**Compact six-axis robot arm with a hollow wrist**

**Who needs it and why**
A rental firm hires out robot cells for picking, small assembly and machine loading. Each arm moves to a new shop every few weeks. It gets knocked, splashed with coolant and hosed down between hires.

**Performance**
- Payload 7 kg, gripper included. Its centre of mass lies up to 120 mm ahead of the tool face and 100 mm off the axis.
- Reach 912 mm, from base axis to wrist centre.
- At least 250°/s on the first three axes, 500°/s on the fourth and fifth, 900°/s on the last.
- Base swing at least ±150°, wrist bend at least ±100°.
- Repeatability ±0.03 mm.

**Room and handling**
- Forearm and straight wrist pass through a 150 mm square machine hatch, up to 300 mm behind the wrist centre.
- No more than 60 kg, with everything needed to bolt it to our benches.

**What it must fit**
- Customers' machines: four M10 on a 160 mm square.
- Our benches: four M16 on a 240 mm square.
- Our tools: 45 h7 spigot; four M5 and two 5 H7 holes on a 60 mm circle.
- Tool leads, up to 15 mm as a bundle, reach the tool through the wrist.
- Two 4 mm air lines and a 12-pin M12 signal connection near the tool.
- Controller in its own cabinet, with 200 V three-phase supply to the motors.

**Hard use**
- IP67, 0 to 40 °C.
- No supply cable or hose exposed between base and forearm.
- A base overrun at full speed must not write off a structural part.
- Axes can be re-zeroed on site without measuring equipment.

**Volume and cost**
- 1,000 arms a year.
- Production cost up to €10,000 an arm, without controller.

# The design

**1. What the load asks of each joint**

The payload weighs 68.7 N. The tool face is 70 mm from the J5 axis, so the load's centre lies √(190² + 100²) = 215 mm from it. The worst case for J2 is the arm stretched level. I estimate the links beyond J2 at 18.8 kg, centred 445 mm out, which adds 82 N m. Those beyond J3 add about 23 N m.

| Axis | Weight asks, N m | Motor, total ratio | Rated / peak, N m | Speed, motor rpm |
|---|---|---|---|---|
| J1 | none, upright axis | 750 W, 83 | 140 / 280 | 300°/s, 4,170 |
| J2 | 74 + 82 = 156 | 600 W, 133 | 178 / 400 | 280°/s, 6,220 |
| J3 | 45 + 23 = 68 | 400 W, 107 | 82 / 178 | 360°/s, 6,400 |
| J4 | about 16 | 150 W, 66 | 21 / 44 | 550°/s, 6,020 |
| J5 | about 16 | 100 W, 70 | 16.6 / 29 | 550°/s, 6,420 |
| J6 | 7 | 100 W, 37 | 9.4 / 16 | 1,000°/s, 6,180 |

The ratings take about 70 to 80% efficiency through belt and reducer; J3's is its reducer's own, lower rating. The motors may run at 6,500 rpm. I choose strain-wave reducers because ±0.03 mm at 912 mm is only 7 arcseconds at the base, which leaves no room for gear backlash. Each has its own crossed-roller output bearing.

**2. Shoulder and elbow: a link between two cheeks**

A J2 motor in line with its reducer would end 67 + 9 + 138 = 214 mm from the arm's middle. I lay it across the turret below the joint and drive the reducer by a toothed belt. The shoulder then ends at about 113 mm. J3 is arranged the same way, on the other side.

A one-sided joint would save a cheek. But these reducers are solid in the middle, so the harness needs another way through the axis. The second cheek carries a hub with a 50 mm bore for it, running in a 6812 bearing. The bearing slides on the hub, so the reducer alone locates the link sideways.

J2's output is held by ten M8 at about 30 kN each. A bare head would press on 69 mm² of aluminium at 434 MPa, so a 4 mm steel ring lies under the heads. At a friction of 0.1 the joint holds 10 × 30,000 × 0.1 × 0.023 = 690 N m, or about 560 N m after scatter and settling, against the 400 N m peak. The ring still loads the casting to 210 MPa, about the yield of A356-T6, so it must be shown that each warm screw keeps the 17.4 kN that 400 N m needs.

**3. A wrist that stays open**

A J6 motor in the wrist is 86 mm long, with only 70 mm between J5 axis and tool face, and it would close the bore. Both wrist motors therefore lie across the forearm, which is 132 mm wide outside and passes the hatch. J5's belt runs on the right. J6's runs on the left to a shaft on the J5 axis, and a spiral mitre pair turns the drive forward.

The mitre gears have 28 mm bores, so a fixed tube of 20 mm bore passes through the front one. Tool leads enter through a 19 mm hole in a forearm cover, cross the fork and go down the tube. The price is that J5's motion also turns J6's input, which the controller must correct.

**4. One harness, inside, twisted and never dragged**

It passes J1 and J4 through tubes of 29.9 and 20.5 mm bore, and J2 and J3 through the hubs. In each link up to the forearm it is tied to a bracket, so each free length twists with one joint. The hardest place is J4: a 2 mm earth wire turning 190° over 375 mm shears by 1.0 × 3.32 / 375 = 0.9%. That needs a life test. Fine-stranded wires lie loose and greased in an open sleeve, so they can slide on each other.

**5. Seven aluminium castings**

The cost aim rules out links milled from solid: the forearm alone would start as an 8.5 kg block. Iron castings weigh 2.7 times as much for the same walls and would break the 60 kg limit. At 1,000 a year, gravity dies with sand cores pay in A356.

- The process asks for 1.2° of draft from a parting at mid-width, walls of about 5 mm and 1.5 mm of stock on machined faces.
- The two seats of J2, and those of J3, are finished in line.
- A separate round tube, 107 mm long with its spigot, joins J4 to the forearm and is machined from both ends. If its wall were only 4 mm all round, J3's peak of 178 N m would stress it to about 6 MPa.
- The J5 support bearing is 0.03 mm tight in the forearm. Aluminium outgrows steel by that amount near 65 °C, so retaining compound and two screwed keepers hold it as well.

**6. Openings that survive a hose**

Motors and belts need large windows. Moulded PC-ABS covers, 2.5 mm thick, close them on the links; sheet and plate close the base. Each sits on 2 mm foam squeezed to 1.3 mm, with metal sleeves round the screws that fix the squeeze. A broken cover is replaced alone. Lip seals and the reducers' own seals close the turning joints, and O-rings the reducers' seats, hubs and sockets.

**7. The base overrun, and finding zero again**

A lug on the turret meets a pin on the base at 171°. At full speed and reach I estimate ½ × 14.6 kg m² × 5.24² = 200 J. A hard stop would pass that shock to the castings. The pin is soft S355, 18 mm thick, and bends at 18³/6 × 355 = 345 N m, rising as it hardens. About half a radian absorbs the blow, and the pin is replaced.

For zeroing, J2, J3 and J5 have ears through which a pin enters the next link. J1, J4 and J6 have paired holes, each pair for its own two-pin gauge, with the pins 13.5, 21 and 18.5 mm apart.

**8. Two bolt patterns**

The foot has the customers' 160 mm pattern. A 290 mm square, 15 mm steel plate adapts it to the benches' 240 mm pattern, with two dowels for location.

**Made**
- Castings: cast, milled, painted.
- Covers: injection moulded, painted.
- Motor plates: laser cut, bored, tapped, with slots for belt tension.
- Hubs and trunnion: stainless 420, turned, hardened, ground.
- Pulleys: turned aluminium, grooved and anodised.
- Gaskets: die cut, so a change of shape costs only a cheap die.

**Bought**
- Braked servo motors with absolute encoders; reducers, belts, mitre gears, bearings, seals and connectors.
- Motor flanges are catalogue sizes. Motor lengths, shafts and reducer housings are made to order.

**Assembly**
1. Fit bearings, seals, motor plates and pulleys on the bench.
2. Screw the J1 reducer to the turret, lower both into the base, then fit belt and motor.
3. Set the upper arm in its fork: reducer first, hub last, so the fork is not strained. Repeat for the elbow.
4. Join forearm, tube and J4 reducer; slide in the wrist, then its trunnion. Fit this unit to the elbow.
5. Draw in the harness, tie it, fit the J6 motor, zero the axes, close the covers and test for leaks.

**Service**
Most belts are reached under side covers, J4's under the rear cover. J1's is tensioned from below, with the arm off its plate. The harness runs through the loops of the J1 and J4 belts, so it has to be parted or drawn back before either can be changed.

**Check against the brief**
- Payload and offset: met for holding the load within rated torques, though barely at J5. Its 16 of 16.6 N m rests on estimates of wrist weight and efficiency; both must be measured, and a shortfall needs a stronger motor. Fast cycles at the full offset are to be tested.
- Reach: met, 50 + 420 + √(440² + 45²) = 912 mm.
- Speeds: met by ratio and motor speed; slowest of the first three 280°/s, then 550 and 1,000°/s. With full load at full reach J2's motor must briefly give 156 × 4.89 / 0.7 = 1,090 W: to be checked on its torque curve, then tested.
- Swing and bend: met, ±170° and ±120°.
- Repeatability: to be tested.
- Hatch: met by the bare arm, 132 mm wide and about 122 mm high, back to 357 mm behind the wrist centre. With tool leads and their plug fitted: not shown. A 15 mm bundle has 150 − 66 − 62 = 22 mm beside the cover to turn in, so its bend and the plug's height must be worked out, then tested.
- Mass: met, 53.3 kg estimated with plate and screws.
- Bolt patterns, tool face, air, signal and supply: met, with 160 and 240 mm squares, 45 mm spigot, four M5 and two 5 mm holes on 60 mm, two 4 mm tubes, 12-pin M12 and 200 V motors.
- Tool leads: met for room, 19 mm at the narrowest; their life under bending and twist is to be tested.
- IP67 and 0 to 40 °C: to be tested.
- Knocks and coolant: open. Coolant can crack stressed PC-ABS, so covers with sleeves and inserts must be soaked and struck first.
- No exposed supply lines: met.
- Overrun: to be tested, once lug, seat and bearings are worked out for the 13 kN that the pin reaches as it bends.
- Zeroing: ears and holes are drawn, but the loose pins and three gauges aren't in the model yet. They must be added, and packed with every arm.
- 1,000 a year: the chosen processes suit it; milling and assembly hours are still to be summed.
- Cost: not costed; offers for all parts, and the labour, must be set against €10,000 before release. Castings, die-cut gaskets, and hubs and small motor plates shared between joints serve it.

Two needs beyond the brief are missed. The model has neither the stops nor the lifting points below, and the arm must not be released without them, because their lack can hurt someone:
- Only J1 has a mechanical stop; the other axes rely on the controller, and a fault there could swing the arm past its range at someone setting up the cell. J2 and J3 need stops that yield as J1's does, and their ranges must be cut to leave room for that. Still to be worked out are the blow at each end of travel, with the arm's weight falling into it, a place for the stops in the forks, and the degrees that their yielding takes.
- There is no lifting eye, so the arm is slung round its upper beam, where a sling can slip and drop it. The turret needs tapped bosses for a lifting bracket that holds the folded arm from above its centre of mass. Still to be worked out are the folded pose, the centre of mass in it with and without the stand plate, and a bracket that passes the elbow and forearm; the place of the bosses follows from these.

A weak spot that stays open: thick places in the turret, upper arm and forearm castings may hold small voids, so I have the first ones X-rayed before they are machined. Voids at a seat or thread call for chills or feeders in the die.

design.py (build123d, millimetres) builds the pieces and their assembly, and ends with product, the parts list, where each made piece names the folder of its shop programs. Part 1 of 5:

FILE: design.py
"""Six-axis arm, 7 kg and 912 mm, with a hollow wrist, on its stand plate.

Each link is drawn in its own frame: x forward, y to the robot's left, z up, the origin on its axis.
"""

import functools
import math
from bisect import bisect
from collections import defaultdict, namedtuple
from itertools import accumulate

from build123d import *


# ---------------------------------------------------------------- axes and pose
J2_X, J2_Z = 50, 345
UPPER_ARM, ELBOW_OFFSET, FOREARM = 420, 45, 440
J1_POSE, J2_POSE, J3_POSE = -53, 25, -44
LEFT, RIGHT = 1, -1

# ---------------------------------------------------------------- outside
DRAFT = math.tan(math.radians(1.2))  # the castings lean in from their parting at y = 0
WALL, STOCK, COVER_WALL = 5, 1.5, 2.5  # of the castings, on their machined faces, and of the covers
COVER_EDGE, FORK_ROOT = 4, 4  # radii; the castings' smallest blends are left as edges
COVER_CORNER, RIM_LAND = COVER_WALL / 2, 0.8  # radius inside a cover; height of a rim that would run out to a knife edge
GATE_RIB, GATE_REACH = 2.8, 8.5  # a cover is gated on a rib this wide, this far inward of a screw and so clear of its gasket
GASKET, GASKET_GAP = 2, 1.3  # closed-cell foam, free and squeezed
LIMITER = {3: 4.5, 4: 6}  # the sleeves on which a cover's screws are drawn tight
EAR = 5.5  # metal and gasket round a cover screw

STAND, STAND_T, STAND_CORNER, ANCHOR_PITCH, STAND_SPARE = 290, 15, 7, 240, (120, 79)  # the last: two spare tapped holes
FOOT, FOOT_T, FOOT_R, FOOT_PITCH, PAD_W, PAD_OUT = 184, 15, 8, 160, 60, 96
BARREL_R0, BARREL_R1, BASE_H = 92, 95.5, 184
BOX_X, BOX_Y, BOX_H, BOX_R = -175, 67, 145, 5  # rear box of the base
PANEL_TOP, PANEL_RIM = 160, 12  # the rim that stands on its roof, behind the panel

# Side outlines run anticlockwise round circles (x, z, radius); a bare radius blends two of them, and a negative one is hollow.
# Cover screws are (x, z, the angle at which their notch opens).
RIM_R, RIM_Z, RIM_T = 106, 185, 11
SKIRT = [(RIM_R, RIM_Z + RIM_T), (89, 221), (62, 244)]  # the dome from the rim up to the fork: radius, z
NOSE_LUG, NOSE_HALF = [(119.5, 189.5, 3.5), (88, 212, 3.5), (88, 172, 3.5), (119.5, 172, 3.5)], 9  # its flat flanks meet the stop of J1
RIM_EDGE, NOSE_EDGE, NOSE_ROOT, SKIRT_BLEND = 5, 2.5, 8, 8  # radii
SHOULDER_R, SHOULDER_IN, SHOULDER_Y, DRUM_Y = 69, 54, 88, 52
SHOULDER = [(J2_X, J2_Z, SHOULDER_R), 400, (-67, 202, 4), (62, 202, 4), -125]
SHOULDER_CROWN = [(48, 343, 45), 380, (-57, 204, 3), (42, 204, 3), -150]
SHOULDER_DOME = (10, 280, 112, 900)  # x, z and y of the summit, radius
SHOULDER_SCOOP = [(188, 213, 127, 94), (158, 183, 146, 114)]  # x, z, radius, y
SHOULDER_SCREWS = [(62, 407, 79), (112, 333, -11), (71, 266, -25), (60, 204, -45), (-64.5, 204, 225), (-43.5, 298, 156), (-11.5, 361, 149)]
SHOULDER_INSERTS = [(19, 275), (-5, 275)]
TURRET_GAP = [(135, 420, 20), (-85, 420, 20), (-85, 258, 12), (-25, 247, -39), (37, 238, -31), (76, 245, 8), (141, 255, 14)]

ELBOW_R, ELBOW_IN, ELBOW_Y, BEAM_Y, BEAM_EDGE, CROTCH_Z, CROTCH_R = 57, 54, 86, 50, 9, 292, 38
BEAM = [(20, 300, 12), (-46, 330, 12), (-16, 245, 57), (0, 0, 65.5), (4, 3, 63.5), (66, 66, -24), (-58, 185, 101)]
BEAM_SCOOP = (46, 165, 0.2, 52)  # x and z where it begins on the beam's front, slope, radius
SCOOP_LIP = (29, 4)  # the ledge that ends the scoop under the crotch: x of its edge, thickness
ELBOW = [(0, UPPER_ARM, ELBOW_R), 1100, (-16, 245, 55), -450]
# The blend from the beam into each cheek: y, z, radius.
ELBOW_ROOT = [(40, 230, 53.5), (50, 236, 55), (58, 241.5, 55), (68, 244.5, 54.8), (78, 245, 54)]
ELBOW_CROWN = [(0, UPPER_ARM - 2, 43), 1100, (-16, 245, 44), -460]
ELBOW_DOME = (-15, 320, 110, 1500)
ELBOW_SCOOP = [(470, 275, 429, 91), (494, 226, 496, 111)]
ELBOW_SCREWS = [(51, 413, -8), (-2, 471, 92), (-61, 340, 175), (-65, 252, 178), (-31, 198, 252), (30, 227, -21), (34, 322, -6)]
ELBOW_INSERTS = [(-10, 287), (-50, 287)]

# Sections along x: x, bottom z, top z, half width, fullness (2 is an ellipse).
SEAM_X, BACK_X, TUBE_R, HOUSING_Y = 82, -48, 52, 52
HOUSING = [(BACK_X - 2.5, -64, 99, 50.5, 4.6), (-10, -66, 100, 51, 4.6), (20, -64, 100, 51, 4.2), (40, -55, 99.5, 51, 3.5), (53, -38, 99, 51.5, 2.8),
           (63, -16, 98, 52, 2.3), (72, -8, 97.5, 52, 2.08), (SEAM_X + 2.5, -7.5, 97.5, 52, 2)]
REAR_COVER = [(-106, -44, 52, 34, 3.6), (-102, -53, 67, 41, 3.8), (-94, -58, 81, 46, 4), (-81, -61.5, 91, 48.5, 4.3), (-65, -63, 97, 49.8, 4.5),
              (BACK_X - GASKET_GAP, -64, 99, 50.5, 4.6)]
REAR_SCREWS = [(0, 93, 90), (44.5, 42, 0), (-44.5, 42, 180), (41.5, -42, -12), (-41.5, -42, 192)]  # y, z, angle
HOUSING_BOSS = (30, 61, 48.5)  # the cone round J3: y and radius where it begins, radius at its face
TOP_RIB = (55, 60, 100.5, 15)  # on top of the housing: x from and to, top, half width
TOP_HOLES = (-18, 24, 99)  # a tapped hole on each side of the housing's top, for the user's clamps: x, y, z
# The extension tube has a shallow scallop above and below, and a recess with round corners high on each side. x is from the forearm's root.
SCALLOP = (-84, -46, -39, 1.8)  # start, deepest place and end; depth
RECESS, RECESS_R = (-70, -17, 6, 2.5), 2.5  # where it runs out, its deep end, half its floor's width, depth
RECESS_ANGLE, RECESS_SLANT = 66, 10  # down from the top, and against the tube's axis
SEAM_EDGE = 1  # the chamfer that shows the seam between tube and forearm

ROOT_X, NOSE_R, FORE_Y, FORK_Y, FORK_X = -253, 40, 50, 44.5, -74
NOSE_BOSS_Y = {LEFT: 38, RIGHT: 42}  # as cast; the wrist goes in between them with 1.25 a side
TUBE_X, FORK_R, FORK_FALL = SEAM_X + 1 - FOREARM, 20, 30
FORE = [(0, 0, NOSE_R), (-190, -850, 900), (-266, 29, 20), (-266, -29, 20), (-190, 850, 900)]
FORE_NECK = [(ROOT_X, TUBE_R), (-226, 66), (-185, 77)]  # the body runs into the round tube: x, radius
FORE_FACE_Y, FORE_BULGE_Y, FORE_EDGE = 62, 66, 6
FORE_FALL = [(-120, 0), (-190, 2.5), (-270, 11.5)]  # the cover's bulge sinks toward the root: x, depth
FORE_BULGE = [(-123, -38, 61), (-270, 45, 15), (-270, -70, 15), (-78, -70, 15)]
FORE_SCREWS = [(35.5, -3, -5), (-50, 37.5, 87), (-138, 42.5, 87), (-242, 0, 180), (-157, -44, 272), (-50, -37.5, 273)]
FORE_INSERTS = [(-84, 31), (-108, 32)]
CABLE_HOLE_X, CABLE_HOLE_D, CABLE_HOLE_EDGE, SLEEVE_D = -58, 19, 4, 22  # the way for tool cables, through the cover into the fork
USER_X, USER_Z, USER_PLATE, USER_PITCH = -130, 51, 56, 46
AIR_PORTS = [(x, y) for x in (-168, -181, -194, -207) for y in (-6, 6)]
AIR_PORT_Z, LIVE_PORT_X = 51.5, -194  # one pair is piped; the others are spare, for valves in the forearm
PORT_COLLAR, PORT_BARB = 1, 6
CAP_D, CAP_THREAD, CAP_TOP = 16, 5.5, 2  # the bright cap on the user socket

WRIST_R, WRIST_BACK, WRIST_FACE, WRIST_CHEEK_R = 43.5, 42.5, 51, 40
WRIST_LEFT, WRIST_RIGHT, SLOT_Y, SLOT_X = 31, 28, 13, 10
WRIST_SIDE = [(0, 0, WRIST_CHEEK_R), (41, -34, 3), (41, 34, 3)]
WRIST_DRUM = [(29, 30), (35, 40.5), (WRIST_R - 1, WRIST_BACK), (WRIST_R, WRIST_BACK + 1)]  # radius, x
J6_COLLAR = 72  # the step of the dark ring, inside its screws
WRIST_CONE = [(24, SLOT_X), (30, 16), (30, 40)]  # round the gears, between the cheeks
OUTPUT_X, FLANGE_X, SPIGOT_X, FLANGE_D, SPIGOT_D, TOOL_PCD, WRIST_BORE = 61, 70, 78, 68, 45, 60, 20
J2_LUG, J3_LUG, J5_LUG = (12, 409), (48, 462), (30, -33)  # ears for the zeroing pins; at zero each faces a hole in the next link
# The other axes have a hole on each side of the joint, on the right; at zero the two pins of a gauge enter them
J1_ZERO_Z, J4_ZERO_X, J6_ZERO_X = (177, 190.5), (69, TUBE_X + 7), (47, 65.5)
ZERO_PIN, WRIST_PIN, ZERO_DEPTH = 5, 4, 5
LUG_Y, J5_LUG_Y, LUG_EDGE, LUG_ROOT = (47, 63), (40, 49.5), 1.2, 3

# ---------------------------------------------------------------- inside
PITCH = {3: 0.5, 4: 0.7, 5: 0.8, 6: 1, 8: 1.25, 10: 1.5, 16: 2}
CLEAR = {3: 3.4, 4: 4.5, 5: 5.5, 6: 6.6, 8: 9, 10: 11, 16: 17.5}
HEAD = {3: 5.5, 4: 7, 5: 8.5, 6: 10, 8: 13, 10: 16, 16: 24}
LEAD_IN, SLIDE, PRESS = 0.5, 0.04, 0.03  # chamfer of a seat; play of a pilot and interference of a press fit, on the diameter
BEARING_FIT, MINIATURE_FIT = 0.01, 0.004  # one ring of each bearing is tight, N7 or in the smallest k5; the other slides, g5 or H6
RUN = 0.05  # play inside bought units
O_RING_GROOVE, O_RING_WIDTH = 0.75, 1.5  # for a cord of 1
RING_SEAL, ROOT_O_RING = 1.6, 62  # from a reducer's face to the O-ring round its rim; bore of the one at the forearm's root

Motor = namedtuple("Motor", "watts frame length pilot pcd screw flange shaft shaft_length grams")
MOTORS = {1: Motor(750, 80, 104, 70, 90, 6, 6, 14, 23, 2900), 2: Motor(600, 60, 138, 50, 70, 5, 6, 14, 31, 2100),
          3: Motor(400, 60, 116, 50, 70, 5, 6, 14, 31, 1700), 4: Motor(150, 40, 94, 30, 46, 4, 5, 8, 15, 700),
          5: Motor(100, 40, 86, 30, 46, 4, 5, 8, 15, 550), 6: Motor(100, 40, 86, 30, 46, 4, 5, 8, 15, 550)}
J1_MOTOR_X, J2_MOTOR, J3_MOTOR, J4_MOTOR_Z, J5_MOTOR_X, J6_MOTOR_X = -72, (-21, 243), (-16, 251), -20, -122, -178
J1_MOTOR_Z, J4_MOTOR_X, WRIST_MOTOR_Y = 111, 22, 43.5
MOTOR_TURN, TAIL_SOCKETS = {2: -90, 3: 90, 5: 180}, (2, 3, 4)  # so that all sockets lie at a cover or window; these have them on their tails
# Motor plates: outline, slots, the slots' angle, and the screw in them. No belt runs over a screw: they are tightened with the belt taut.
Plate = namedtuple("Plate", "rounds slots angle screw")
SMALL_PLATE = Plate([(18.5, 25, 4.5), (-18.5, 25, 4.5), (-18.5, -25, 4.5), (18.5, -25, 4.5)], [(x, y) for x in (-8, 8) for y in (-24.5, 24.5)], 0, 4)
PLATES = {1: Plate([(34, 44, 7), (-34, 44, 7), (-34, -44, 7), (34, -44, 7)], [(x, y) for x in (-18, 18) for y in (-45.5, 45.5)], 0, 5),
          2: Plate([(40, 25, 9), (-24, 27, 6.5), (-24, -24, 6.5), (-8, -39, 9), (26, -39, 9)], [(40, 21), (26, -39), (-8, -39)], -55, 5),
          3: Plate([(24, 41, 8), (-24, 41, 8), (-24.5, -24.5, 7), (0, -40, 8), (24.5, -24.5, 7)], [(-24, 40), (16, 40), (0, -40)], 85, 5),
          4: Plate([(16.5, 16.5, 4.5), (-17, 16.5, 4.5), (-27, 8, 5.5), (-18.5, -25, 4.5), (18.5, -25, 4.5)],
                   [(-8, -24.5), (8, -24.5), (-25.5, 8)], 0, 4),
          5: SMALL_PLATE, 6: SMALL_PLATE}
PLATE_WASHER = {4: 0, 5: 1}
SLOT_TRAVEL, BIG_PULLEY_Z = 4, 15
SOCKET_H, POWER_SOCKET, SIGNAL_SOCKET = 8, 0.3, 0.87  # side sockets lie at these shares of a motor's length
BELT_SPANS = {1: -J1_MOTOR_X, 2: math.dist(J2_MOTOR, (J2_X, J2_Z)), 3: math.dist(J3_MOTOR, (0, UPPER_ARM)), 4: ELBOW_OFFSET - J4_MOTOR_Z,
              5: -J5_MOTOR_X, 6: -J6_MOTOR_X}

# HTD belts: pitch, height of the pitch line over the pulley, the groove's depth and its radii at root and tip, belt width and back,
# pulley length and flange, key length, set screw.
Profile = namedtuple("Profile", "pitch rise depth root tip width back length flange key screw screw_length")
HTD5, HTD3 = Profile(5, 0.57, 2.15, 1.65, 0.5, 12, 1.5, 16, 1.5, 14, 4, 6), Profile(3, 0.38, 1.22, 1, 0.3, 6, 1.1, 9.5, 1.5, 8, 3, 3)
# DIN 6885 keys by shaft: size, depth in the shaft and in the hub.
# Servo shafts of 8 come keyed 3 wide, where the standard gives 2; the thin hollow shafts take that key too.
Key = namedtuple("Key", "size sunk room")
KEYS = dict.fromkeys((8, 30, 42), Key(3, 1.8, 1.4)) | {14: Key(5, 3, 2.3)}
Pulley = namedtuple("Pulley", "profile teeth bore")
PULLEY_24, PULLEY_32, PULLEY_40 = Pulley(HTD5, 24, 14), Pulley(HTD5, 32, 14), Pulley(HTD5, 40, 42)
SMALL_32, SMALL_34, SMALL_35, SMALL_40, SMALL_42 = (Pulley(HTD3, teeth, 8) for teeth in (32, 34, 35, 40, 42))
HOLLOW_42 = Pulley(HTD3, 42, 30)
# The pulleys of J5 are so large that their belt's teeth pass the tool cables' sleeve and its gasket by 2.5 a side.
STAGES = {1: (PULLEY_24, PULLEY_40), 2: (PULLEY_24, PULLEY_32), 3: (PULLEY_24, PULLEY_32),  # on the motor, driven
          4: (SMALL_32, HOLLOW_42), 5: (SMALL_40, SMALL_35), 6: (SMALL_34, SMALL_42)}
RATIOS = {1: 50, 2: 100, 3: 80, 4: 50, 5: 80, 6: 30}

# Hollow reducers: the hub stands on the carrying link at z = 0, the ring's face carries the next link.
Hollow = namedtuple("Hollow", "ring hub pilot spline shoulder height shaft bore tube tail")
J1_UNIT, J4_UNIT = Hollow(140, 112, 74, 81, 19, 41, 42, 36, 34, 31), Hollow(80, 62, 46, 43, 20, 34, 30, 24, 23, 25.5)
# Flanged reducers, with long cups: the flange lies on the cheek's web at z = 0, the output face at z = -reach.
Flanged = namedtuple("Flanged", "flange body output spline reach pcd")
J2_UNIT, J3_UNIT = Flanged(112, 90, 76, 81, 46, 46), Flanged(90, 72, 60, 63, 31, 44)
OUTPUT_PILOT, OUTPUT_PILOT_L, OUTPUT_WEB = 28, 5, 8  # the pilot is small enough to be bored through the bearing's seat, in line with it
# At J2 a steel ring under the heads takes 30 kN a screw into the casting at 210 MPa. After scatter and settling the joint holds 560 N m
# by friction, against a peak of 400. A diamond pin clocks it: its lands bear round the axis, and leave the centring to the pilot.
CLAMP_RING, CLAMP_HOLE, OUTPUT_DOWEL, OUTPUT_DOWEL_AT = (28, 59, 4), 8.4, (8, 14), (30.5, 90)  # the last: radius and angle
DIAMOND_LAND, DIAMOND_PLAY = 3, 0.03  # the width of those lands, and how far the pin's head is under its hole
J5_RING, J5_RING_T, J5_HUB, J5_HEIGHT, J5_SPIGOT, J5_SPIGOT_L = 79, 13, 60, 18, 26, 8
J5_CAM, J5_CAM_Z, J5_PULLEY_HOLE = 22, 18.5, 36  # the wave generator's end, to which the pulley is screwed
J5_PILOT, J5_PILOT_L = 11, 1.5  # on the pulley, so that nothing stands out of the reducer while the wrist goes into the fork
J6_BODY, J6_DEPTH, J6_RING_T, J6_SPIGOT = 64, 7.5, 7, 40

DECK_Z, DECK_T, J4_WALL_X, J4_WALL_T = 149, 8, 53, 8  # the walls that carry the hollow reducers
POCKET_Y, WEB_Y, PLATE_BOSS = 65.5, 67, 8  # the cheeks' webs, and the pads on them, so that no tapped hole breaks out into a fork
HUB_FLANGE, HUB_PILOT, HUB_BORE = 88, 70, 50  # the support hubs of J2 and J3
SUPPORT_BEARING, SUPPORT_SEAL, SUPPORT_Y = (60, 78, 10), (65, 80, 8), 33  # 6812; bore, outside, width
WRIST_BEARING, SHAFT_BEARING, BEARING_SPACER = (50, 65, 7), (10, 22, 6), (10.1, 13)  # 6810, 6900
# The 6810 is P7 in the forearm, which stays tight up to 65 C and leaves its C3 play just open when cold. It is set in with retaining
# compound, and two keepers hold its outer ring on the shoulder, clear of the J6 belt.
WARM_FIT, KEEPER_R, KEEPER_T, KEEPER_ARC, KEEPER_PCD, KEEPER_HOLES = 0.03, (30.5, 35), 2, 65, 72, (118, 132)  # the last two: angles
J1_SEAL, J4_SEAL, J5_SEAL, J6_SEAL = (140, 165, 12), (80, 95, 8), (50, 62, 5), (24, 35, 7)
ROOT_PILOT, ROOT_BORE, ROOT_WALL, ROOT_PCD, FLANGE_PCD = 70, 32, 9, 52, 56  # between extension tube and forearm; under the tool flange
ROOT_RELIEF = 0.3  # the tube bears on its spigot's end alone, where the screws and the O-ring are; its shoulder stands this far off
ROOT_DOWEL, FLANGE_DOWEL = (5, 12), (3, 8)
MITRE_MODULE, MITRE_TEETH, MITRE_FACE, MITRE_SPIRAL, MITRE_PLAY = 1.5, 30, 7, 35, 0.03  # the last: off each tooth, for backlash
MITRE_BORE, MITRE_FLAT, MITRE_FRONT, MITRE_BACK, MITRE_ROOM = 28, 13.4, 18.9, 26.2, 49
MITRE_LEAD = 250  # pushed into mesh, a gear screws itself in with this lead
SHIM = (MITRE_BORE, 40, 0.3)  # DIN 988, behind each gear; its thickness is chosen to set the mesh
PAIR_Y, PAIR_GAP, ROOM_Y = 28, 6.5, 36  # the mitre shaft's bearings begin here, and stand this far apart
# A wave spring of 60 N pulls that shaft back against its inner bearing; the gear draws it forward with 7 N at most.
WAVE_SPRING, WAVES, SPRING_FREE, SPRING_ROOM = (16.8, 21.6, 0.3), 3, 2.8, 1.5  # the first: bore, outside, strip
CIRCLIP, CIRCLIP_GROOVE, CIRCLIP_SPACER = (9.6, 13, 1), 1.1, 0.5  # DIN 471 for a shaft of 10: groove, outside, thickness
GEAR_FLOOR, WRIST_TUBE_END, WRIST_TUBE_COLLAR = 16, 22.5, 30

# The base's lid and rear panel, with what the panel carries.
LID, LID_OPENING, LID_Z, SHEET = (-134, 62, 63), (-123, 51, 53), 6.5, 2  # x0, x1, half width; depth of its recess
PANEL_Z, PANEL, PANEL_T, PANEL_WINDOW = 84, (122, 136), 10, (96, 112)
SOCKETS, SOCKET_L = [(26, -32), (-26, -32)], 20  # on the panel: across, up
SOCKET_D, SOCKET_PITCH, SOCKET_RING = 34.2, 31.75, 36  # cut-out, holes and O-ring of MIL-DTL-26482, shell 22
UNIONS, UNION_D, USER_SOCKET_D, USER_SOCKET_L = [(38, 2), (-38, 2)], 10, 12, 14
EARTH_STUD, LUG_L = (40, 17), 13
BOARD, BOARD_R, BOARD_T, BOARD_UP, BOARD_HOLES = (84, 30), 2, 1.6, 38, [(x, y) for x in (-38, 38) for y in (-11, 11)]
CELL_PLUG, SPARE_PLUG, ENCODER_PLUG = (0, 8), (-20, 8), (22, 8)
SPACER, INSERT_D, INSERT_L = 5, 5, 6
CELL_D, CELL_L, CELL_UP = 14.5, 50, -1
# The stop of J1 meets the nose lug at 171 degrees. In an overrun at full speed and reach, 200 J, its pin bends by 0.5 rad at 345 to 490 N m
# and is then replaced. The lug's lower edge is 37 above the bend, so lug and seat take 13 kN at most
STOP_X, STOP_D, STOP_H, STOP_TAPER = -116.5, 18, 51, 3
STOP_SEAT_D, STOP_SEAT, STOP_BOSS, STOP_FLOOR, STOP_RIB = 22, 23, 36, 3.5, 12
STOP_TIP, BUFFER_BORE, BUFFER_L = 14, 13.5, 18  # the pin's tip, and the sleeve that is stretched over it
BUNDLE_Y, BASE_BUNDLE_Y = 87, -51  # the harness under the side covers, and in the base
# In each link it is wrapped in rubber sheet, and two cable ties draw it onto a steel bracket. A wrap's bore is less than its bundle.
WRAP_D, WRAP_L, WRAP_BORES = 18, 16, {"base": 16, "turret": 16, "upper arm": 16, "elbow": 13.5, "forearm": 11.5}
TIE, TIE_HEAD, TIE_PITCH, TIE_SLOT = (3.6, 1.1), (5.5, 3.5), 8, (5.6, 2)  # width and thickness; width and height; length and width
TONGUE_W, TONGUE_END, TIE_PLATE_REACH = 12, 9, 18  # the last: from a flat bracket's screw to the bundle
BRACKET_REACH, BRACKET_PITCH, BRACKET_DEPTH = 24, 11, 13  # of a bent one: from its screws to the bundle, between them, and down to the wrap
STIRRUP_X, ROOT_GRIP_X = -226.5, -244  # the forearm's bracket reaches through the right window, back into the root's bore
ELBOW_BUNDLE_Z, SHELF_Y, ELBOW_EARTH_Z = 19, 40, -18  # at the housing's rear face

# The cores: radius and z under the skirt; side outlines of the J2 motor's room and of the opening for the harness.
SKIRT_ROOM = [(0, 204), (74, 204), (78, 192), (99, 192), (99, 197), (84, 219), (60, 238), (0, 238)]
HUMP_ROOM = [(37, 238, 25), (-25, 247, 34), (-54, 209, 6), (54, 209, 6)]
TURRET_CABLE_WAY = [(35, 237, 22), (-23, 247, 32), (-46, 212, 7), (44, 212, 7)]
PRINT_Y, TURRET_BORE, BARREL_WALL, REAR_WALL = (50, 80), 104, 7, 10
J1_LEDGE, LEDGE_T = (-27, 26, 39), 9  # for the motor's plate: along from and to, inner y
J4_LEDGES = [(19.5, 70, J4_MOTOR_Z - 14, J4_MOTOR_Z + 14), (-14, -2, -80, J4_MOTOR_Z - 20.5)]  # y and z, from and to
WRIST_MOTOR_WINDOW, USER_HOLE_D, TUBE_MOUTH = (J6_MOTOR_X - 38, J5_MOTOR_X + 38, 21), 30, 64  # the first: x from and to, half height
ARM_TOOLING, ARM_CABLE_WAY = [(x, z) for x in (-38, 6) for z in (236, 274)], (-11, 211)  # holes in the upper arm's left web: x, z
ARM_CABLE_D, ARM_BRACKET_ANGLE = 30, 20
ARM_WINDOW = (J3_MOTOR[0], J3_MOTOR[1] + 5, 40)  # in the same web, over the J3 motor's sockets: x, z, diameter
ARM_RECESS = [(-9, 352, 19), (-14, 324, 19)]  # where the cheeks' webs are thinned
TURRET_GRIP = (36, 278)  # on its right web: x, z


# ---------------------------------------------------------------- ways to draw
def polar(r, degrees):
    return r * math.cos(math.radians(degrees)), r * math.sin(math.radians(degrees))


def blended(rounds):
    """Puts a circle in the place of each bare radius: the one that touches both its neighbours."""
    circles = []
    for before, this, after in zip(rounds[-1:] + rounds, rounds, rounds[1:] + rounds[:1]):
        if not isinstance(this, tuple):
            a, b, span = abs(this - before[2]), abs(this - after[2]), math.dist(before[:2], after[:2])
            swing = math.copysign(math.acos((a * a + span * span - b * b) / (2 * a * span)), this)
            angle = math.atan2(after[1] - before[1], after[0] - before[0]) + swing
            this = (before[0] + a * math.cos(angle), before[1] + a * math.sin(angle), this)
        circles.append(this)
    return circles


def tangents(circles):
    """The outward normals where the outline meets and leaves each circle."""
    normals = []
    for (x0, z0, r0), (x1, z1, r1) in zip(circles, circles[1:] + circles[:1]):
        angle = math.atan2(z1 - z0, x1 - x0) - math.acos(round((r0 - r1) / math.hypot(x1 - x0, z1 - z0), 11))
        normals.append(Vector(math.cos(angle), 0, math.sin(angle)))
    return list(zip(normals[-1:] + normals, normals))


def outline(rounds, y, inset=0.0):
    """The side outline round these circles at y, moved inward by inset. Corners keep a radius of 1.5."""
    moved, circles = [], blended(rounds)
    for given, (x, z, r), (a, b) in zip(rounds, circles, tangents(circles)):
        radius = max(r - inset, 1.5) if r > 0 else r - inset
        shift = (a + b) * ((radius - r + inset) / (1 + a.dot(b))) if radius != r - inset else Vector()
        moved.append((x - shift.X, z - shift.Z, radius) if isinstance(given, tuple) else radius)
    circles, arcs, edges = blended(moved), [], []
    for (x, z, r), (a, b) in zip(circles, tangents(circles)):
        middle = (a + b).normalized() * math.copysign(1, r * (a.X * b.Z - a.Z * b.X))
        arcs.append([Vector(x, y, z) + way * r for way in (a, middle, b)])
    for arc, after in zip(arcs, arcs[1:] + arcs[:1]):
        edges.append(Edge.make_three_point_arc(*arc))
        if (after[0] - arc[2]).length > 0.01:
            edges.append(Edge.make_line(arc[2], after[0]))
    return Wire(edges)


def between(first, second, share):
    """An outline on the way from the first to the second."""
    return [tuple(u + (v - u) * share for u, v in zip(a, b)) if isinstance(a, tuple) else a + (b - a) * share for a, b in zip(first, second)]


def flat_face(rounds, inset=0.0):
    """The same outline, lying in the plane of x and y."""
    return Face(outline(rounds, 0, inset)).transform_shape(Plane.XZ.forward_transform)


def slab(rounds, y0, y1, inset=0.0, draft=DRAFT):
    """The outline drawn from y0 to y1. It has its size at y1, and widens toward the parting at y = 0."""
    steps = [y0, 0, y1] if y0 * y1 < 0 and draft else [y0, y1]
    return Solid.make_loft([outline(rounds, y, inset - draft * (abs(y1) - abs(y))) for y in steps], ruled=True)


def peg(x, z, *steps):
    """A round body along y through steps (y, radius)."""
    return Solid.make_loft([Wire.make_circle(r, Plane((x, y, z), x_dir=(0, 0, -1), z_dir=(0, 1, 0))) for y, r in steps], ruled=True)


def spun(profile, frame=Location()):
    """A profile (radius, z) turned about the frame's z."""
    return Solid.revolve(Face(Wire.make_polygon([(r, 0, z) for r, z in profile])), 360, Axis.Z).moved(frame)


def hoop(r0, r1, z0, z1):
    return spun([(r0, z0), (r1, z0), (r1, z1), (r0, z1)])


def block(x0, x1, y0, y1, z0, z1):
    return Solid.make_box(abs(x1 - x0), abs(y1 - y0), abs(z1 - z0), Plane((min(x0, x1), min(y0, y1), min(z0, z1))))


def pad(x0, x1, z0, z1, r):
    """A rectangle with round corners as a side outline."""
    return [(x1 - r, z1 - r, r), (x0 + r, z1 - r, r), (x0 + r, z0 + r, r), (x1 - r, z0 + r, r)]


def oblong(x0, x1, r, z):
    """The outline at z round two half circles, whose centres lie on x."""
    ends = [Edge.make_three_point_arc((x, -way * r, z), (x + way * r, 0, z), (x, way * r, z)) for x, way in ((x1, 1), (x0, -1))]
    return Wire([ends[0], Edge.make_line(ends[0] @ 1, ends[1] @ 0), ends[1], Edge.make_line(ends[1] @ 1, ends[0] @ 0)])


def flipped(shape):
    return shape.mirror(Plane.XZ)


def both(shape):
    return [shape, flipped(shape)]


def facing(way, x=0.0, y=0.0, z=0.0):
    """A frame at this point whose z looks along way."""
    x_dir = {"+X": (0, 1, 0), "-X": (0, -1, 0)}.get(way, (1, 0, 0))
    z_dir = [(way[1] == axis) * (1 if way[0] == "+" else -1) for axis in "XYZ"]
    return Plane((x, y, z), x_dir=x_dir, z_dir=z_dir).location


def aside(side, x, y, z):
    """A frame on the left or right, y from the middle, that looks outward."""
    return facing("+Y" if side == LEFT else "-Y", x, side * y, z)


def plan(points, z0, z1, radius=0):
    """An outline (x, y) seen from above, with round corners, from z0 up to z1."""
    face = Face(Wire.make_polygon([(x, y, z0) for x, y in points]))
    return Solid.extrude(face.fillet_2d(radius, face.vertices()) if radius else face, (0, 0, z1 - z0))


def corners(x0, x1, y0, y1):
    return [(x1, y1), (x0, y1), (x0, y0), (x1, y0)]


def circle_of(pcd, count, start=0.0, z=0.0, step=None):
    return [Pos(*polar(pcd / 2, start + k * (step or 360 / count)), z) for k in range(count)]


def section(x, z0, z1, half, n, lean=DRAFT):
    """A full ellipse across x, whose halves lean in from the parting at y = 0."""
    z, high, edges = (z0 + z1) / 2, (z1 - z0) / 2, []
    for wide in (half, -half):
        turns = [k * math.pi / 400 for k in range(401)]
        out = [abs(math.sin(t)) ** (2 / n) if 0 < k < 400 else 0 for k, t in enumerate(turns)]
        fine = [Vector(x, wide * o, z + (high - lean * half * o) * math.copysign(abs(math.cos(t)) ** (2 / n), math.cos(t)))
                for t, o in zip(turns, out)]
        run = [0, *accumulate((b - a).length for a, b in zip(fine, fine[1:]))]
        spots = [(bisect(run, s := run[-1] * k / 12) - 1, s) for k in range(1, 12)]
        points = [fine[0], *(fine[i] + (fine[i + 1] - fine[i]) * ((s - run[i]) / (run[i + 1] - run[i])) for i, s in spots), fine[-1]]
        ways = [Vector(0, way * wide, -lean * half).normalized() * (run[-1] / 12) for way in (1, -1)]
        edges.append(Edge.make_spline(points, ways, parameters=list(range(13)), scale=False))
    return Wire(edges)


def flowing(rows, count=14):
    """A smooth body through sections, taken at even steps on curves that never overshoot them."""
    steps = [math.hypot(b[0] - a[0], max(abs(v - u) for u, v in zip(a[1:4], b[1:4]))) for a, b in zip(rows, rows[1:])]
    rates = [[(v - u) / h for u, v in zip(a, b)] for a, b, h in zip(rows, rows[1:], steps)]
    slopes = [rates[0], *([2 * p * q / (p + q) if p * q > 0 else 0 for p, q in zip(a, b)] for a, b in zip(rates, rates[1:])), rates[-1]]
    wires = []
    for i in range(count):
        s, k = i * sum(steps) / (count - 1), 0
        while k < len(steps) - 1 and s > steps[k]:
            s, k = s - steps[k], k + 1
        t, h = s / steps[k], steps[k]
        wires.append(section(*[(1 + 2 * t) * (1 - t) ** 2 * a + t * (1 - t) ** 2 * h * p + t * t * (3 - 2 * t) * b + t * t * (t - 1) * h * q
                               for a, b, p, q in zip(rows[k], rows[k + 1], slopes[k], slopes[k + 1])]))
    return Solid.make_loft(wires)


# ---------------------------------------------------------------- screws and machined features
# seats: where the heads bear, z toward the head; grip: from there to the thread's mouth.
Screws = namedtuple("Screws", "size length grip seats")
# at: the mouth, z toward the tool. Bore, Flat, Drill and Ream also clear what stands "over" the mouth.
Bore = namedtuple("Bore", "at d depth fit over", defaults=(False, STOCK + 1))
Under = namedtuple("Under", "at d depth")  # a spot face on the far side of a wall, cut through its bore
Sweep = namedtuple("Sweep", "at d depth")  # the same, cut by a side mill that comes in along x
Land = namedtuple("Land", "at d depth outside")  # a spigot and the face round it
Groove = namedtuple("Groove", "at bore")  # for an O-ring, in a face
Flat = namedtuple("Flat", "at rounds over", defaults=(STOCK + 1,))
Drill = namedtuple("Drill", "at d depth over", defaults=(STOCK + 1,))
Ream = namedtuple("Ream", "at d depth over", defaults=(STOCK + 1,))
Slot = namedtuple("Slot", "at d depth travel")  # H7 across, for a dowel that may lie this far along x
Tap = namedtuple("Tap", "at size depth drilled")
FLIP, DRILL_POINT, SIDE_MILL = Rot(180, 0, 0), math.tan(math.radians(20)), 4


def moved(screws, frame):
    return screws._replace(seats=[frame * seat for seat in screws.seats])


def tapped(screws, through=0):
    """Their threads: blind, or through a wall this thick."""
    pitch = PITCH[screws.size]
    depth = math.ceil(through + 2 * pitch + 0.6 if through else screws.length - screws.grip + 1.5 * pitch)
    return [Tap(seat * Pos(0, 0, -screws.grip), screws.size, depth, depth + 2 * pitch) for seat in screws.seats]


def passed(screws, over=0.5):
    """Their clearance holes, drilled from the head's side."""
    return [Drill(seat, CLEAR[screws.size], screws.grip + 0.3, over) for seat in screws.seats]


def passed_back(screws):
    """The same, drilled from the thread's side."""
    return [Drill(seat * Pos(0, 0, -screws.grip) * FLIP, CLEAR[screws.size], screws.grip + STOCK + 0.5, 0.5) for seat in screws.seats]


def face_groove(bore, z=0, way=1):
    """For an O-ring of this bore, in a face at z."""
    return hoop((bore + 1 - O_RING_WIDTH) / 2, (bore + 1 + O_RING_WIDTH) / 2, z, z + way * O_RING_GROOVE)


def pilot_groove(d, z, depth=O_RING_GROOVE, width=O_RING_WIDTH):
    """For an O-ring or a circlip at z, round a pilot that enters a bore of d."""
    return hoop(d / 2 - depth, d / 2 + 1, z - width / 2, z + width / 2)


def removed(features):
    """What these features take out of a piece."""
    solids = []
    for f in features:
        if isinstance(f, Flat):
            solids.append(Solid.extrude(flat_face(f.rounds), (0, 0, f.over)).moved(f.at))
            continue
        if isinstance(f, Slot):
            solids.append(Solid.extrude(Face(oblong(-f.travel / 2, f.travel / 2, f.d / 2, -f.depth)), (0, 0, f.depth + 1)).moved(f.at))
            continue
        if isinstance(f, Groove):
            solids.append(face_groove(f.bore, 0, -1).moved(f.at))
            continue
        if isinstance(f, Land):
            r = f.d / 2
            solids.append(spun([(r - LEAD_IN - 1, 1), (r, -LEAD_IN), (r, -f.depth), (f.outside / 2, -f.depth), (f.outside / 2, 1)], f.at))
            continue
        if isinstance(f, Tap):
            r, core = f.size / 2, (f.size - PITCH[f.size]) / 2
            profile = [(r, 0.5), (r, -f.depth), (core, -f.depth), (core, -f.drilled), (0, -f.drilled - core * DRILL_POINT)]
        elif isinstance(f, (Under, Sweep)):
            profile = [(f.d / 2, -f.depth), (f.d / 2, -f.depth - SIDE_MILL), (0, -f.depth - SIDE_MILL)]
        elif isinstance(f, Bore):
            mouth = [(f.d / 2 + LEAD_IN, 0.01), (f.d / 2, -LEAD_IN)] if f.fit else [(f.d / 2, f.over)]
            profile = [*mouth, (f.d / 2, -f.depth), (0, -f.depth)]
        else:
            profile = [(f.d / 2, f.over), (f.d / 2, -f.depth), (0, -f.depth - f.d / 2 * DRILL_POINT)]
        solids.append(spun([(0, profile[0][1]), *profile], f.at))
    return solids


def threads_of(screws):
    """The tapped holes of a bought unit, as the shop lists them."""
    depth = screws.length - screws.grip + 1
    return [{"male": False, "d": screws.size, "pitch": PITCH[screws.size], "from": list((seat * Pos(0, 0, -screws.grip)).position),
             "to": list((seat * Pos(0, 0, -screws.grip - depth)).position)} for seat in screws.seats]


def thread_holes(screws):
    return [Solid.make_cylinder(screws.size / 2, screws.length - screws.grip + 1).moved(seat * Pos(0, 0, -screws.grip) * FLIP)
            for seat in screws.seats]


def shank_holes(screws):
    return [Solid.make_cylinder(CLEAR[screws.size] / 2, screws.grip).moved(seat * FLIP) for seat in screws.seats]


def from_behind(seats):
    return [seat * FLIP for seat in seats]


def on_side(side, points, y):
    return [aside(side, x, y, z) for x, z, *_ in points]


# Where the units sit in their links.
J1_AT, J4_AT = Pos(0, 0, DECK_Z), facing("+X", J4_WALL_X, 0, ELBOW_OFFSET)
J4_IN_FOREARM = facing("+X", J4_WALL_X - FOREARM)
J2_AT, J2_HUB_AT = aside(LEFT, J2_X, WEB_Y, J2_Z), aside(RIGHT, J2_X, WEB_Y, J2_Z)
J3_AT, J3_HUB_AT = aside(RIGHT, 0, WEB_Y, UPPER_ARM), aside(LEFT, 0, WEB_Y, UPPER_ARM)
J5_AT, TRUNNION_AT, J6_AT = aside(RIGHT, 0, WRIST_RIGHT, 0), aside(LEFT, 0, WRIST_LEFT, 0), facing("+X", WRIST_FACE)
MOTOR_AT = {1: Pos(J1_MOTOR_X, 0, J1_MOTOR_Z) * Rot(0, 0, 180), 2: aside(LEFT, J2_MOTOR[0], WEB_Y, J2_MOTOR[1]),
            3: aside(RIGHT, J3_MOTOR[0], WEB_Y, J3_MOTOR[1]),
            4: facing("+X", J4_MOTOR_X, 0, J4_MOTOR_Z) * Rot(0, 0, 90), 5: aside(RIGHT, J5_MOTOR_X, WRIST_MOTOR_Y, 0) * Rot(0, 0, 180),
            6: aside(LEFT, J6_MOTOR_X, WRIST_MOTOR_Y, 0) * Rot(0, 0, 180)}
STOP_AT = Pos(STOP_X, 0, BOX_H)
PANEL_AT, USER_AT, LID_AT = facing("-X", BOX_X - GASKET_GAP, 0, PANEL_Z), Pos(USER_X, 0, USER_Z + GASKET_GAP), Pos(0, 0, LID_Z - GASKET_GAP) * FLIP

# Screws in the frames of their units
J1_RING = Screws(5, 30, J1_UNIT.height - J1_UNIT.shoulder, from_behind(circle_of(130, 12, 15, J1_UNIT.shoulder)))
J1_HUB = Screws(5, 16, DECK_T, from_behind(circle_of(92, 12, 15, -DECK_T)))
J4_RING = Screws(3, 20, J4_UNIT.height - J4_UNIT.shoulder, from_behind(circle_of(72, 8, 22.5, J4_UNIT.shoulder)))
J4_HUB = Screws(3, 12, J4_WALL_T, from_behind(circle_of(54, 8, 22.5, -J4_WALL_T)))
J2_FLANGE, J3_FLANGE = Screws(5, 16, 9, circle_of(102, 12, 15, 9)), Screws(4, 16, 9, circle_of(81, 10, 0, 9))
J2_OUTPUT = Screws(8, 20, OUTPUT_WEB + CLAMP_RING[2], from_behind(circle_of(J2_UNIT.pcd, 10, 0, -J2_UNIT.reach - OUTPUT_WEB - CLAMP_RING[2])))
J3_OUTPUT = Screws(6, 16, OUTPUT_WEB, from_behind(circle_of(J3_UNIT.pcd, 10, 0, -J3_UNIT.reach - OUTPUT_WEB)))
J2_DOWEL = Pos(*polar(*OUTPUT_DOWEL_AT), -J2_UNIT.reach)
HUB_SCREWS = Screws(4, 12, 5, circle_of(79, 6, 30, 5))
J5_RING_SCREWS = Screws(3, 16, 9.5, circle_of(72, 9, 60, 9.5, 30))
J5_HUB_SCREWS = Screws(3, 8, 2.3, circle_of(52, 12, 15, J5_HEIGHT + 2.3))  # their heads lie flush, under the belt
J5_PULLEY_SCREWS = Screws(3, 12, 7.5, circle_of(16, 3, 0, J5_CAM_Z + 7.5))
TRUNNION_SCREWS = Screws(3, 10, 3.5, circle_of(56, 6, 50, 3.5, 52))
J6_RING_SCREWS = Screws(3, 12, J6_RING_T, circle_of(79, 12, 15, J6_RING_T))
FLANGE_SCREWS = Screws(3, 10, 5.5, circle_of(FLANGE_PCD, 8, 22.5, OUTPUT_X - WRIST_FACE + 5.5))

# Screws in the frames of their links.
FOOT_SCREWS = Screws(10, 30, FOOT_T + 2, [Pos(x * FOOT_PITCH / 2, y * FOOT_PITCH / 2, FOOT_T + 2) for x, y in corners(-1, 1, -1, 1)])
DOWELS, DOWEL_TRAVEL = [(74, 0), (-20, 78)], 2  # under the foot, the first enters a hole, the second a slot that points at it
ANCHORS = corners(-ANCHOR_PITCH / 2, ANCHOR_PITCH / 2, -ANCHOR_PITCH / 2, ANCHOR_PITCH / 2)
LID_HOLES = [(x, y) for x in (-122, -66, -10, 46) for y in (-57.5, 57.5)]
LID_SCREWS = Screws(4, 8, SHEET + GASKET_GAP, [LID_AT * Pos(x, y, SHEET) for x, y in LID_HOLES])
PANEL_HOLES = [(x, y) for x in (-55, 55) for y in (-62, 0, 62)]
PANEL_SCREWS = Screws(4, 16, PANEL_T + GASKET_GAP, [PANEL_AT * Pos(x, y, PANEL_T) for x, y in PANEL_HOLES])
SOCKET_HOLES = corners(-SOCKET_PITCH / 2, SOCKET_PITCH / 2, -SOCKET_PITCH / 2, SOCKET_PITCH / 2)
ROOT_SCREWS = Screws(5, 20, 11, [facing("-X", ROOT_X - 8) * seat for seat in circle_of(ROOT_PCD, 6, 30)])
ROOT_SEAT = facing("-X", ROOT_X + 3)
ROOT_DOWEL_AT = facing("-X", ROOT_X + 3, ROOT_PCD / 2)
KEEPER_POINTS = [polar(KEEPER_PCD / 2, angle) for angle in KEEPER_HOLES]
KEEPER_SCREWS = Screws(3, 6, KEEPER_T, [aside(LEFT, x, FORE_Y + KEEPER_T, up * z) for up in (1, -1) for x, z in KEEPER_POINTS])
REAR_COVER_SCREWS = Screws(4, 12, 4, [facing("-X", BACK_X - 4, y, z) for y, z, _ in REAR_SCREWS])
USER_HOLES = corners(-USER_PITCH / 2, USER_PITCH / 2, -USER_PITCH / 2, USER_PITCH / 2)
USER_SCREWS = Screws(3, 8, SHEET + GASKET_GAP, [USER_AT * Pos(x, y, SHEET) for x, y in USER_HOLES])
LIVE_PORTS = Screws(8, 8, 0, [Pos(x, y, AIR_PORT_Z) for x, y in AIR_PORTS if x == LIVE_PORT_X])
SPARE_PORTS = Screws(5, 5, 0, [Pos(x, y, AIR_PORT_Z) for x, y in AIR_PORTS if x != LIVE_PORT_X])
TOP_SCREWS = Screws(4, 6, 0, [Pos(TOP_HOLES[0], side * TOP_HOLES[1], TOP_HOLES[2]) for side in (LEFT, RIGHT)])
# The harness's brackets, and the frames of their wraps: z along the bundle, x toward the bracket's tongue.
SOCKET_Z, TIE_PLATE_UP = PANEL_Z + SOCKETS[0][1], WRAP_D / 2 + SHEET
BRACKET_AT = {"base": Pos(0, BASE_BUNDLE_Y + TIE_PLATE_REACH, SOCKET_Z + TIE_PLATE_UP) * FLIP * Rot(0, 0, 90),
              "turret": aside(RIGHT, TURRET_GRIP[0] - TIE_PLATE_REACH, BUNDLE_Y - TIE_PLATE_UP, TURRET_GRIP[1]),
              "upper arm": aside(LEFT, ARM_CABLE_WAY[0], POCKET_Y, ARM_CABLE_WAY[1]) * Rot(0, 0, -ARM_BRACKET_ANGLE) * Pos(BRACKET_REACH, 0),
              "elbow": facing("-X", BACK_X, SHELF_Y, ELBOW_BUNDLE_Z) * Rot(0, 0, 180), "forearm": aside(RIGHT, STIRRUP_X, FORE_Y, 0) * Rot(0, 0, 180)}
BRACKETS = {"base": "Tie plate", "turret": "Tie plate", "upper arm": "Tie angle", "elbow": "Tie angle", "forearm": "Tie stirrup"}
WRAP_AT = {"Tie plate": Plane((TIE_PLATE_REACH, 0, TIE_PLATE_UP), x_dir=(0, 0, -1), z_dir=(0, 1, 0)).location,
           "Tie angle": Pos(-BRACKET_REACH, 0, -BRACKET_DEPTH), "Tie stirrup": Pos(STIRRUP_X - ROOT_GRIP_X, 0, -FORE_Y) * Rot(0, -90, 0)}
BRACKET_HOLES = [(0, side * BRACKET_PITCH / 2) for side in (LEFT, RIGHT)]
BRACKET_SCREWS = {link: Screws(5, 10, SHEET, [at * Pos(0, 0, SHEET)]) if BRACKETS[link] == "Tie plate"
                  else Screws(4, 8, SHEET, [at * Pos(x, y, SHEET) for x, y in BRACKET_HOLES]) for link, at in BRACKET_AT.items()}
# Each link up to the forearm has an earth screw of its own, on a bare face; the lug's barrel lies along x.
EARTH_AT = {"base": Pos(0, -BASE_BUNDLE_Y - TIE_PLATE_REACH, SOCKET_Z + TIE_PLATE_UP) * FLIP * Rot(0, 0, 180),
            "turret": aside(RIGHT, -4, WEB_Y, 298), "upper arm": aside(LEFT, 18, WEB_Y, 302) * Rot(0, 0, 90),
            "elbow": facing("-X", BACK_X, SHELF_Y, ELBOW_EARTH_Z) * Rot(0, 0, 90),
            "forearm": aside(RIGHT, -211, FORE_Y, -31) * Rot(0, 0, 90)}
EARTH_SCREWS = {link: Screws(4, 6, 1, [at * Pos(0, 0, 1)]) for link, at in EARTH_AT.items()}

# Screws in the frame of the panel; their holes are blind.
SOCKET_SCREWS = Screws(3, 10, 4, [Pos(x + u, y + v, PANEL_T + 4) for x, y in SOCKETS for u, v in SOCKET_HOLES])
BOARD_SCREWS = Screws(3, 12, SPACER + BOARD_T, [Pos(x, y + BOARD_UP, -SPACER - BOARD_T) * FLIP for x, y in BOARD_HOLES])
CELL_SCREW, EARTH_SCREW = Screws(3, 6, 1, [Pos(0, CELL_UP + CELL_D / 2 + 7, -1) * FLIP]), Screws(4, 6, 1, [Pos(*EARTH_STUD, -1) * FLIP])


def cover_screws(points, seat, size):
    grip = {4: 4, 3: 3.3}[size]
    return Screws(size, {4: 12, 3: 8}[size], grip, on_side(LEFT, points, seat + grip) + on_side(RIGHT, points, seat + grip))

def motor_screws(axis):
    """From behind the motor's flange into its plate, which is as thick."""
    m = MOTORS[axis]
    return Screws(m.screw, 2 * m.flange, m.flange, from_behind(circle_of(m.pcd, 2 if m.frame == 40 else 4, 45, -m.flange)))


def plate_screws(axis):
    """Through the plate's slots; the plates of J1 and J4 hang under ledges."""
    p, t = PLATES[axis], MOTORS[axis].flange
    washer = PLATE_WASHER[p.screw]
    seats = [Pos(x, y, -washer) * FLIP if axis in (1, 4) else Pos(x, y, t + washer) for x, y in p.slots]
    return moved(Screws(p.screw, {5: 14, 4: 12}[p.screw], t + washer, seats), MOTOR_AT[axis])


SHOULDER_COVER_SCREWS, ELBOW_COVER_SCREWS = cover_screws(SHOULDER_SCREWS, SHOULDER_Y, 4), cover_screws(ELBOW_SCREWS, ELBOW_Y, 4)
FORE_COVER_SCREWS = cover_screws(FORE_SCREWS, FORE_Y, 3)


# ---------------------------------------------------------------- the castings
# solid: the outer body with its stock and the pockets that the die forms; cores: the sand in it, with their prints.
Casting = namedtuple("Casting", "solid cores")


def poured(casting):
    return casting.solid.cut(*casting.cores)


def lug(x, z, toward, y0, y1, r=6):
    """An ear for a zeroing pin at (x, z), which grows out of the round about toward."""
    root = Vector(x, z) + (Vector(*toward) - Vector(x, z)).normalized() * 9
    return slab([(x, z, r), (root.X, root.Y, r + 3)], y0, y1)


def pads_under(screws, radius):
    """(x, z, radius, y of the machined face) under each of these screws."""
    return [(p.X, p.Z, radius, abs(p.Y) - screws.grip) for p in (seat.position for seat in screws.seats)]


def cheek_pocket(rounds, seat, screws, pads):
    """The room under a left side cover, down to the web, less the ears of its screws and the pads that stand on the web."""
    floor, top = POCKET_Y, seat + STOCK + 1
    with BuildPart() as pocket:
        add(slab(rounds, floor, top, WALL - 0.3, -1.5 * DRAFT))
        add([slab([(x, z, EAR - 0.3), (x + polar(7, angle)[0], z + polar(7, angle)[1], EAR + 2)], floor - 1, top + 1) for x, z, angle in screws],
            mode=Mode.SUBTRACT)
        for x, z, radius, y in pads:
            add(peg(x, z, (floor - 1, radius + 0.4), (y + STOCK, radius)), mode=Mode.SUBTRACT)
    return pocket.part


def print_for(x, z, d, side, y0=PRINT_Y[0], y1=PRINT_Y[1]):
    """The core that leaves a bore of d with its stock, from y0 out to its print at y1."""
    return peg(x, z, (side * y0, d / 2 - STOCK), (side * y1, d / 2 - STOCK - 1.5 * DRAFT * (y1 - y0)))


def window(axis, side):
    """The core that leaves room for a big motor to go in."""
    (x, z), half = {2: J2_MOTOR, 3: J3_MOTOR}[axis], MOTORS[axis].frame / 2 + 1.5
    return slab(pad(x - half, x + half, z - half, z + half, 5.5), *(side * y for y in PRINT_Y))


def softened(body, radius):
    """A slab with the edges of both its sides rounded."""
    sides = body.faces().sort_by(Axis.Y)
    return body.fillet(radius, [*sides[0].edges(), *sides[-1].edges()])


def machined(casting, features):
    with BuildPart() as piece:
        add(poured(casting))
        for cutter in removed([f for f in features if isinstance(f, (Flat, Bore, Land, Under, Sweep, Groove, Slot))]):
            add(cutter, mode=Mode.SUBTRACT)
        add(removed([f for f in features if isinstance(f, (Drill, Ream, Tap))]), mode=Mode.SUBTRACT)
    return piece.part


@functools.cache
def turret_casting():
    rim, face, low = RIM_Z + RIM_T, SHOULDER_Y + STOCK, RIM_Z - 26
    above_rim = Plane.XY.offset(rim + RIM_EDGE)
    drive_pads = [(J2_X, J2_Z, J2_UNIT.flange / 2, WEB_Y), *pads_under(plate_screws(2), PLATE_BOSS)]
    hub_pads = [(J2_X, J2_Z, HUB_FLANGE / 2, WEB_Y), *pads_under(BRACKET_SCREWS["turret"], 6), *pads_under(EARTH_SCREWS["turret"], 6)]
    with BuildPart() as solid:
        # skirt and nose lug, with draft on the underside
        with BuildSketch(Plane.XZ):
            with BuildLine():
                ThreePointArc(*((-r, z) for r, z in SKIRT))
                Polyline((-SKIRT[-1][0], SKIRT[-1][1]), (0, SKIRT[-1][1]), (0, low), (-RIM_R, low), (-RIM_R, rim))
            make_face()
            fillet(vertices().filter_by_position(Axis.Y, rim - 1, rim + 1), RIM_EDGE)
        revolve(axis=Axis.Z)
        add(softened(slab(NOSE_LUG, -NOSE_HALF, NOSE_HALF), NOSE_EDGE))
        fillet(edges(Select.NEW), NOSE_ROOT)
        add(slab(pad(-130, 130, low - 10, RIM_Z - 1, 5), -110, 110, draft=-DRAFT), mode=Mode.SUBTRACT)
        add(block(-150, 150, -150, 0, 0, J2_Z), mode=Mode.SUBTRACT)
        # the left half of the fork's block, blended into the skirt above the rim, cut to width and mirrored
        add(slab(SHOULDER, 0, 120, DRAFT * (120 - face)))
        plain_rim = solid.part.split(above_rim, Keep.BOTTOM)
        fillet(edges(Select.NEW).filter_by_position(Axis.Z, SKIRT[1][1], J2_Z).filter_by_position(Axis.Y, 1, face), SKIRT_BLEND)
        split(bisect_by=above_rim)
        add(plain_rim)
        add(slab(pad(-120, 140, rim + 1.2, 440, 5), face, 121, draft=-DRAFT), mode=Mode.SUBTRACT)
        mirror(about=Plane.XZ)
        # its zeroing ear, and the rooms under the covers
        add(softened(lug(*J2_LUG, (J2_X, J2_Z), *LUG_Y), LUG_EDGE))
        fillet(edges(Select.NEW), LUG_ROOT)
        add(cheek_pocket(SHOULDER, SHOULDER_Y, SHOULDER_SCREWS, drive_pads), mode=Mode.SUBTRACT)
        add(flipped(cheek_pocket(SHOULDER, SHOULDER_Y, SHOULDER_SCREWS, hub_pads)), mode=Mode.SUBTRACT)
    with BuildPart() as fork:
        add(softened(slab(TURRET_GAP, -SHOULDER_IN, SHOULDER_IN), FORK_ROOT))
        add([print_for(J2_X, J2_Z, J2_UNIT.body, LEFT), print_for(J2_X, J2_Z, HUB_PILOT, RIGHT)])
    ring, seat, inside = J1_UNIT.ring / 2 - STOCK, DECK_Z + J1_UNIT.height - STOCK, SHOULDER_IN - 1
    with BuildPart() as room:
        add(spun(SKIRT_ROOM) & block(-RIM_R, RIM_R, -inside, inside, RIM_Z, J2_Z))
        add(slab(HUMP_ROOM, -inside - 0.5, inside + 0.5, draft=0))
        add(slab(TURRET_CABLE_WAY, -PRINT_Y[1], -PRINT_Y[0]))
        add(spun([(0, seat - 30), (ring, seat - 30), (ring, seat), (TURRET_BORE / 2, seat), (TURRET_BORE / 2, seat + 21.5), (0, seat + 21.5)]))
        add(window(2, LEFT))
    return Casting(solid.part, [fork.part, room.part])


def cheek_features(drive, hub, unit, flange_screws):
    """The two cheeks of a fork: the reducer's seat in one, the support hub's in the other."""
    web = WEB_Y - SHOULDER_IN
    return [Bore(drive, unit.flange + 1, 0), Bore(drive, unit.body, web + 0.5, True), *tapped(moved(flange_screws, drive)),
            Bore(hub, HUB_FLANGE + 1, 0), Bore(hub, HUB_PILOT, web + 0.5, True), *tapped(moved(HUB_SCREWS, hub))]


def plate_seat(axis, over=STOCK + 1):
    return Flat(MOTOR_AT[axis], [(x, y, r + 2) for x, y, r in PLATES[axis].rounds], over)


def posts(screws, through=0):
    return [*(Bore(seat * Pos(0, 0, -screws.grip), 16, 0) for seat in screws.seats), *tapped(screws, through)]


def turret_features():
    under, rim = Pos(0, 0, RIM_Z) * FLIP, RIM_Z + RIM_T
    return [Flat(under, pad(-140, 140, -130, 130, 12), 5), Bore(under, J1_UNIT.ring, DECK_Z + J1_UNIT.height - RIM_Z, True),
            *tapped(moved(J1_RING, J1_AT)),
            Flat(aside(LEFT, 0, SHOULDER_Y, rim), pad(-110, 145, -245, 0, 12), 20),
            Flat(aside(RIGHT, 0, SHOULDER_Y, rim), pad(-110, 145, 0, 245, 12), 20),
            *tapped(SHOULDER_COVER_SCREWS), *cheek_features(J2_AT, J2_HUB_AT, J2_UNIT, J2_FLANGE), plate_seat(2), *tapped(plate_screws(2)),
            Ream(aside(LEFT, J2_LUG[0], LUG_Y[1], J2_LUG[1]), ZERO_PIN, 11), Ream(aside(RIGHT, 0, RIM_R, J1_ZERO_Z[1]), ZERO_PIN, ZERO_DEPTH),
            *posts(BRACKET_SCREWS["turret"]), *posts(EARTH_SCREWS["turret"])]


def make_turret():
    return machined(turret_casting(), turret_features())
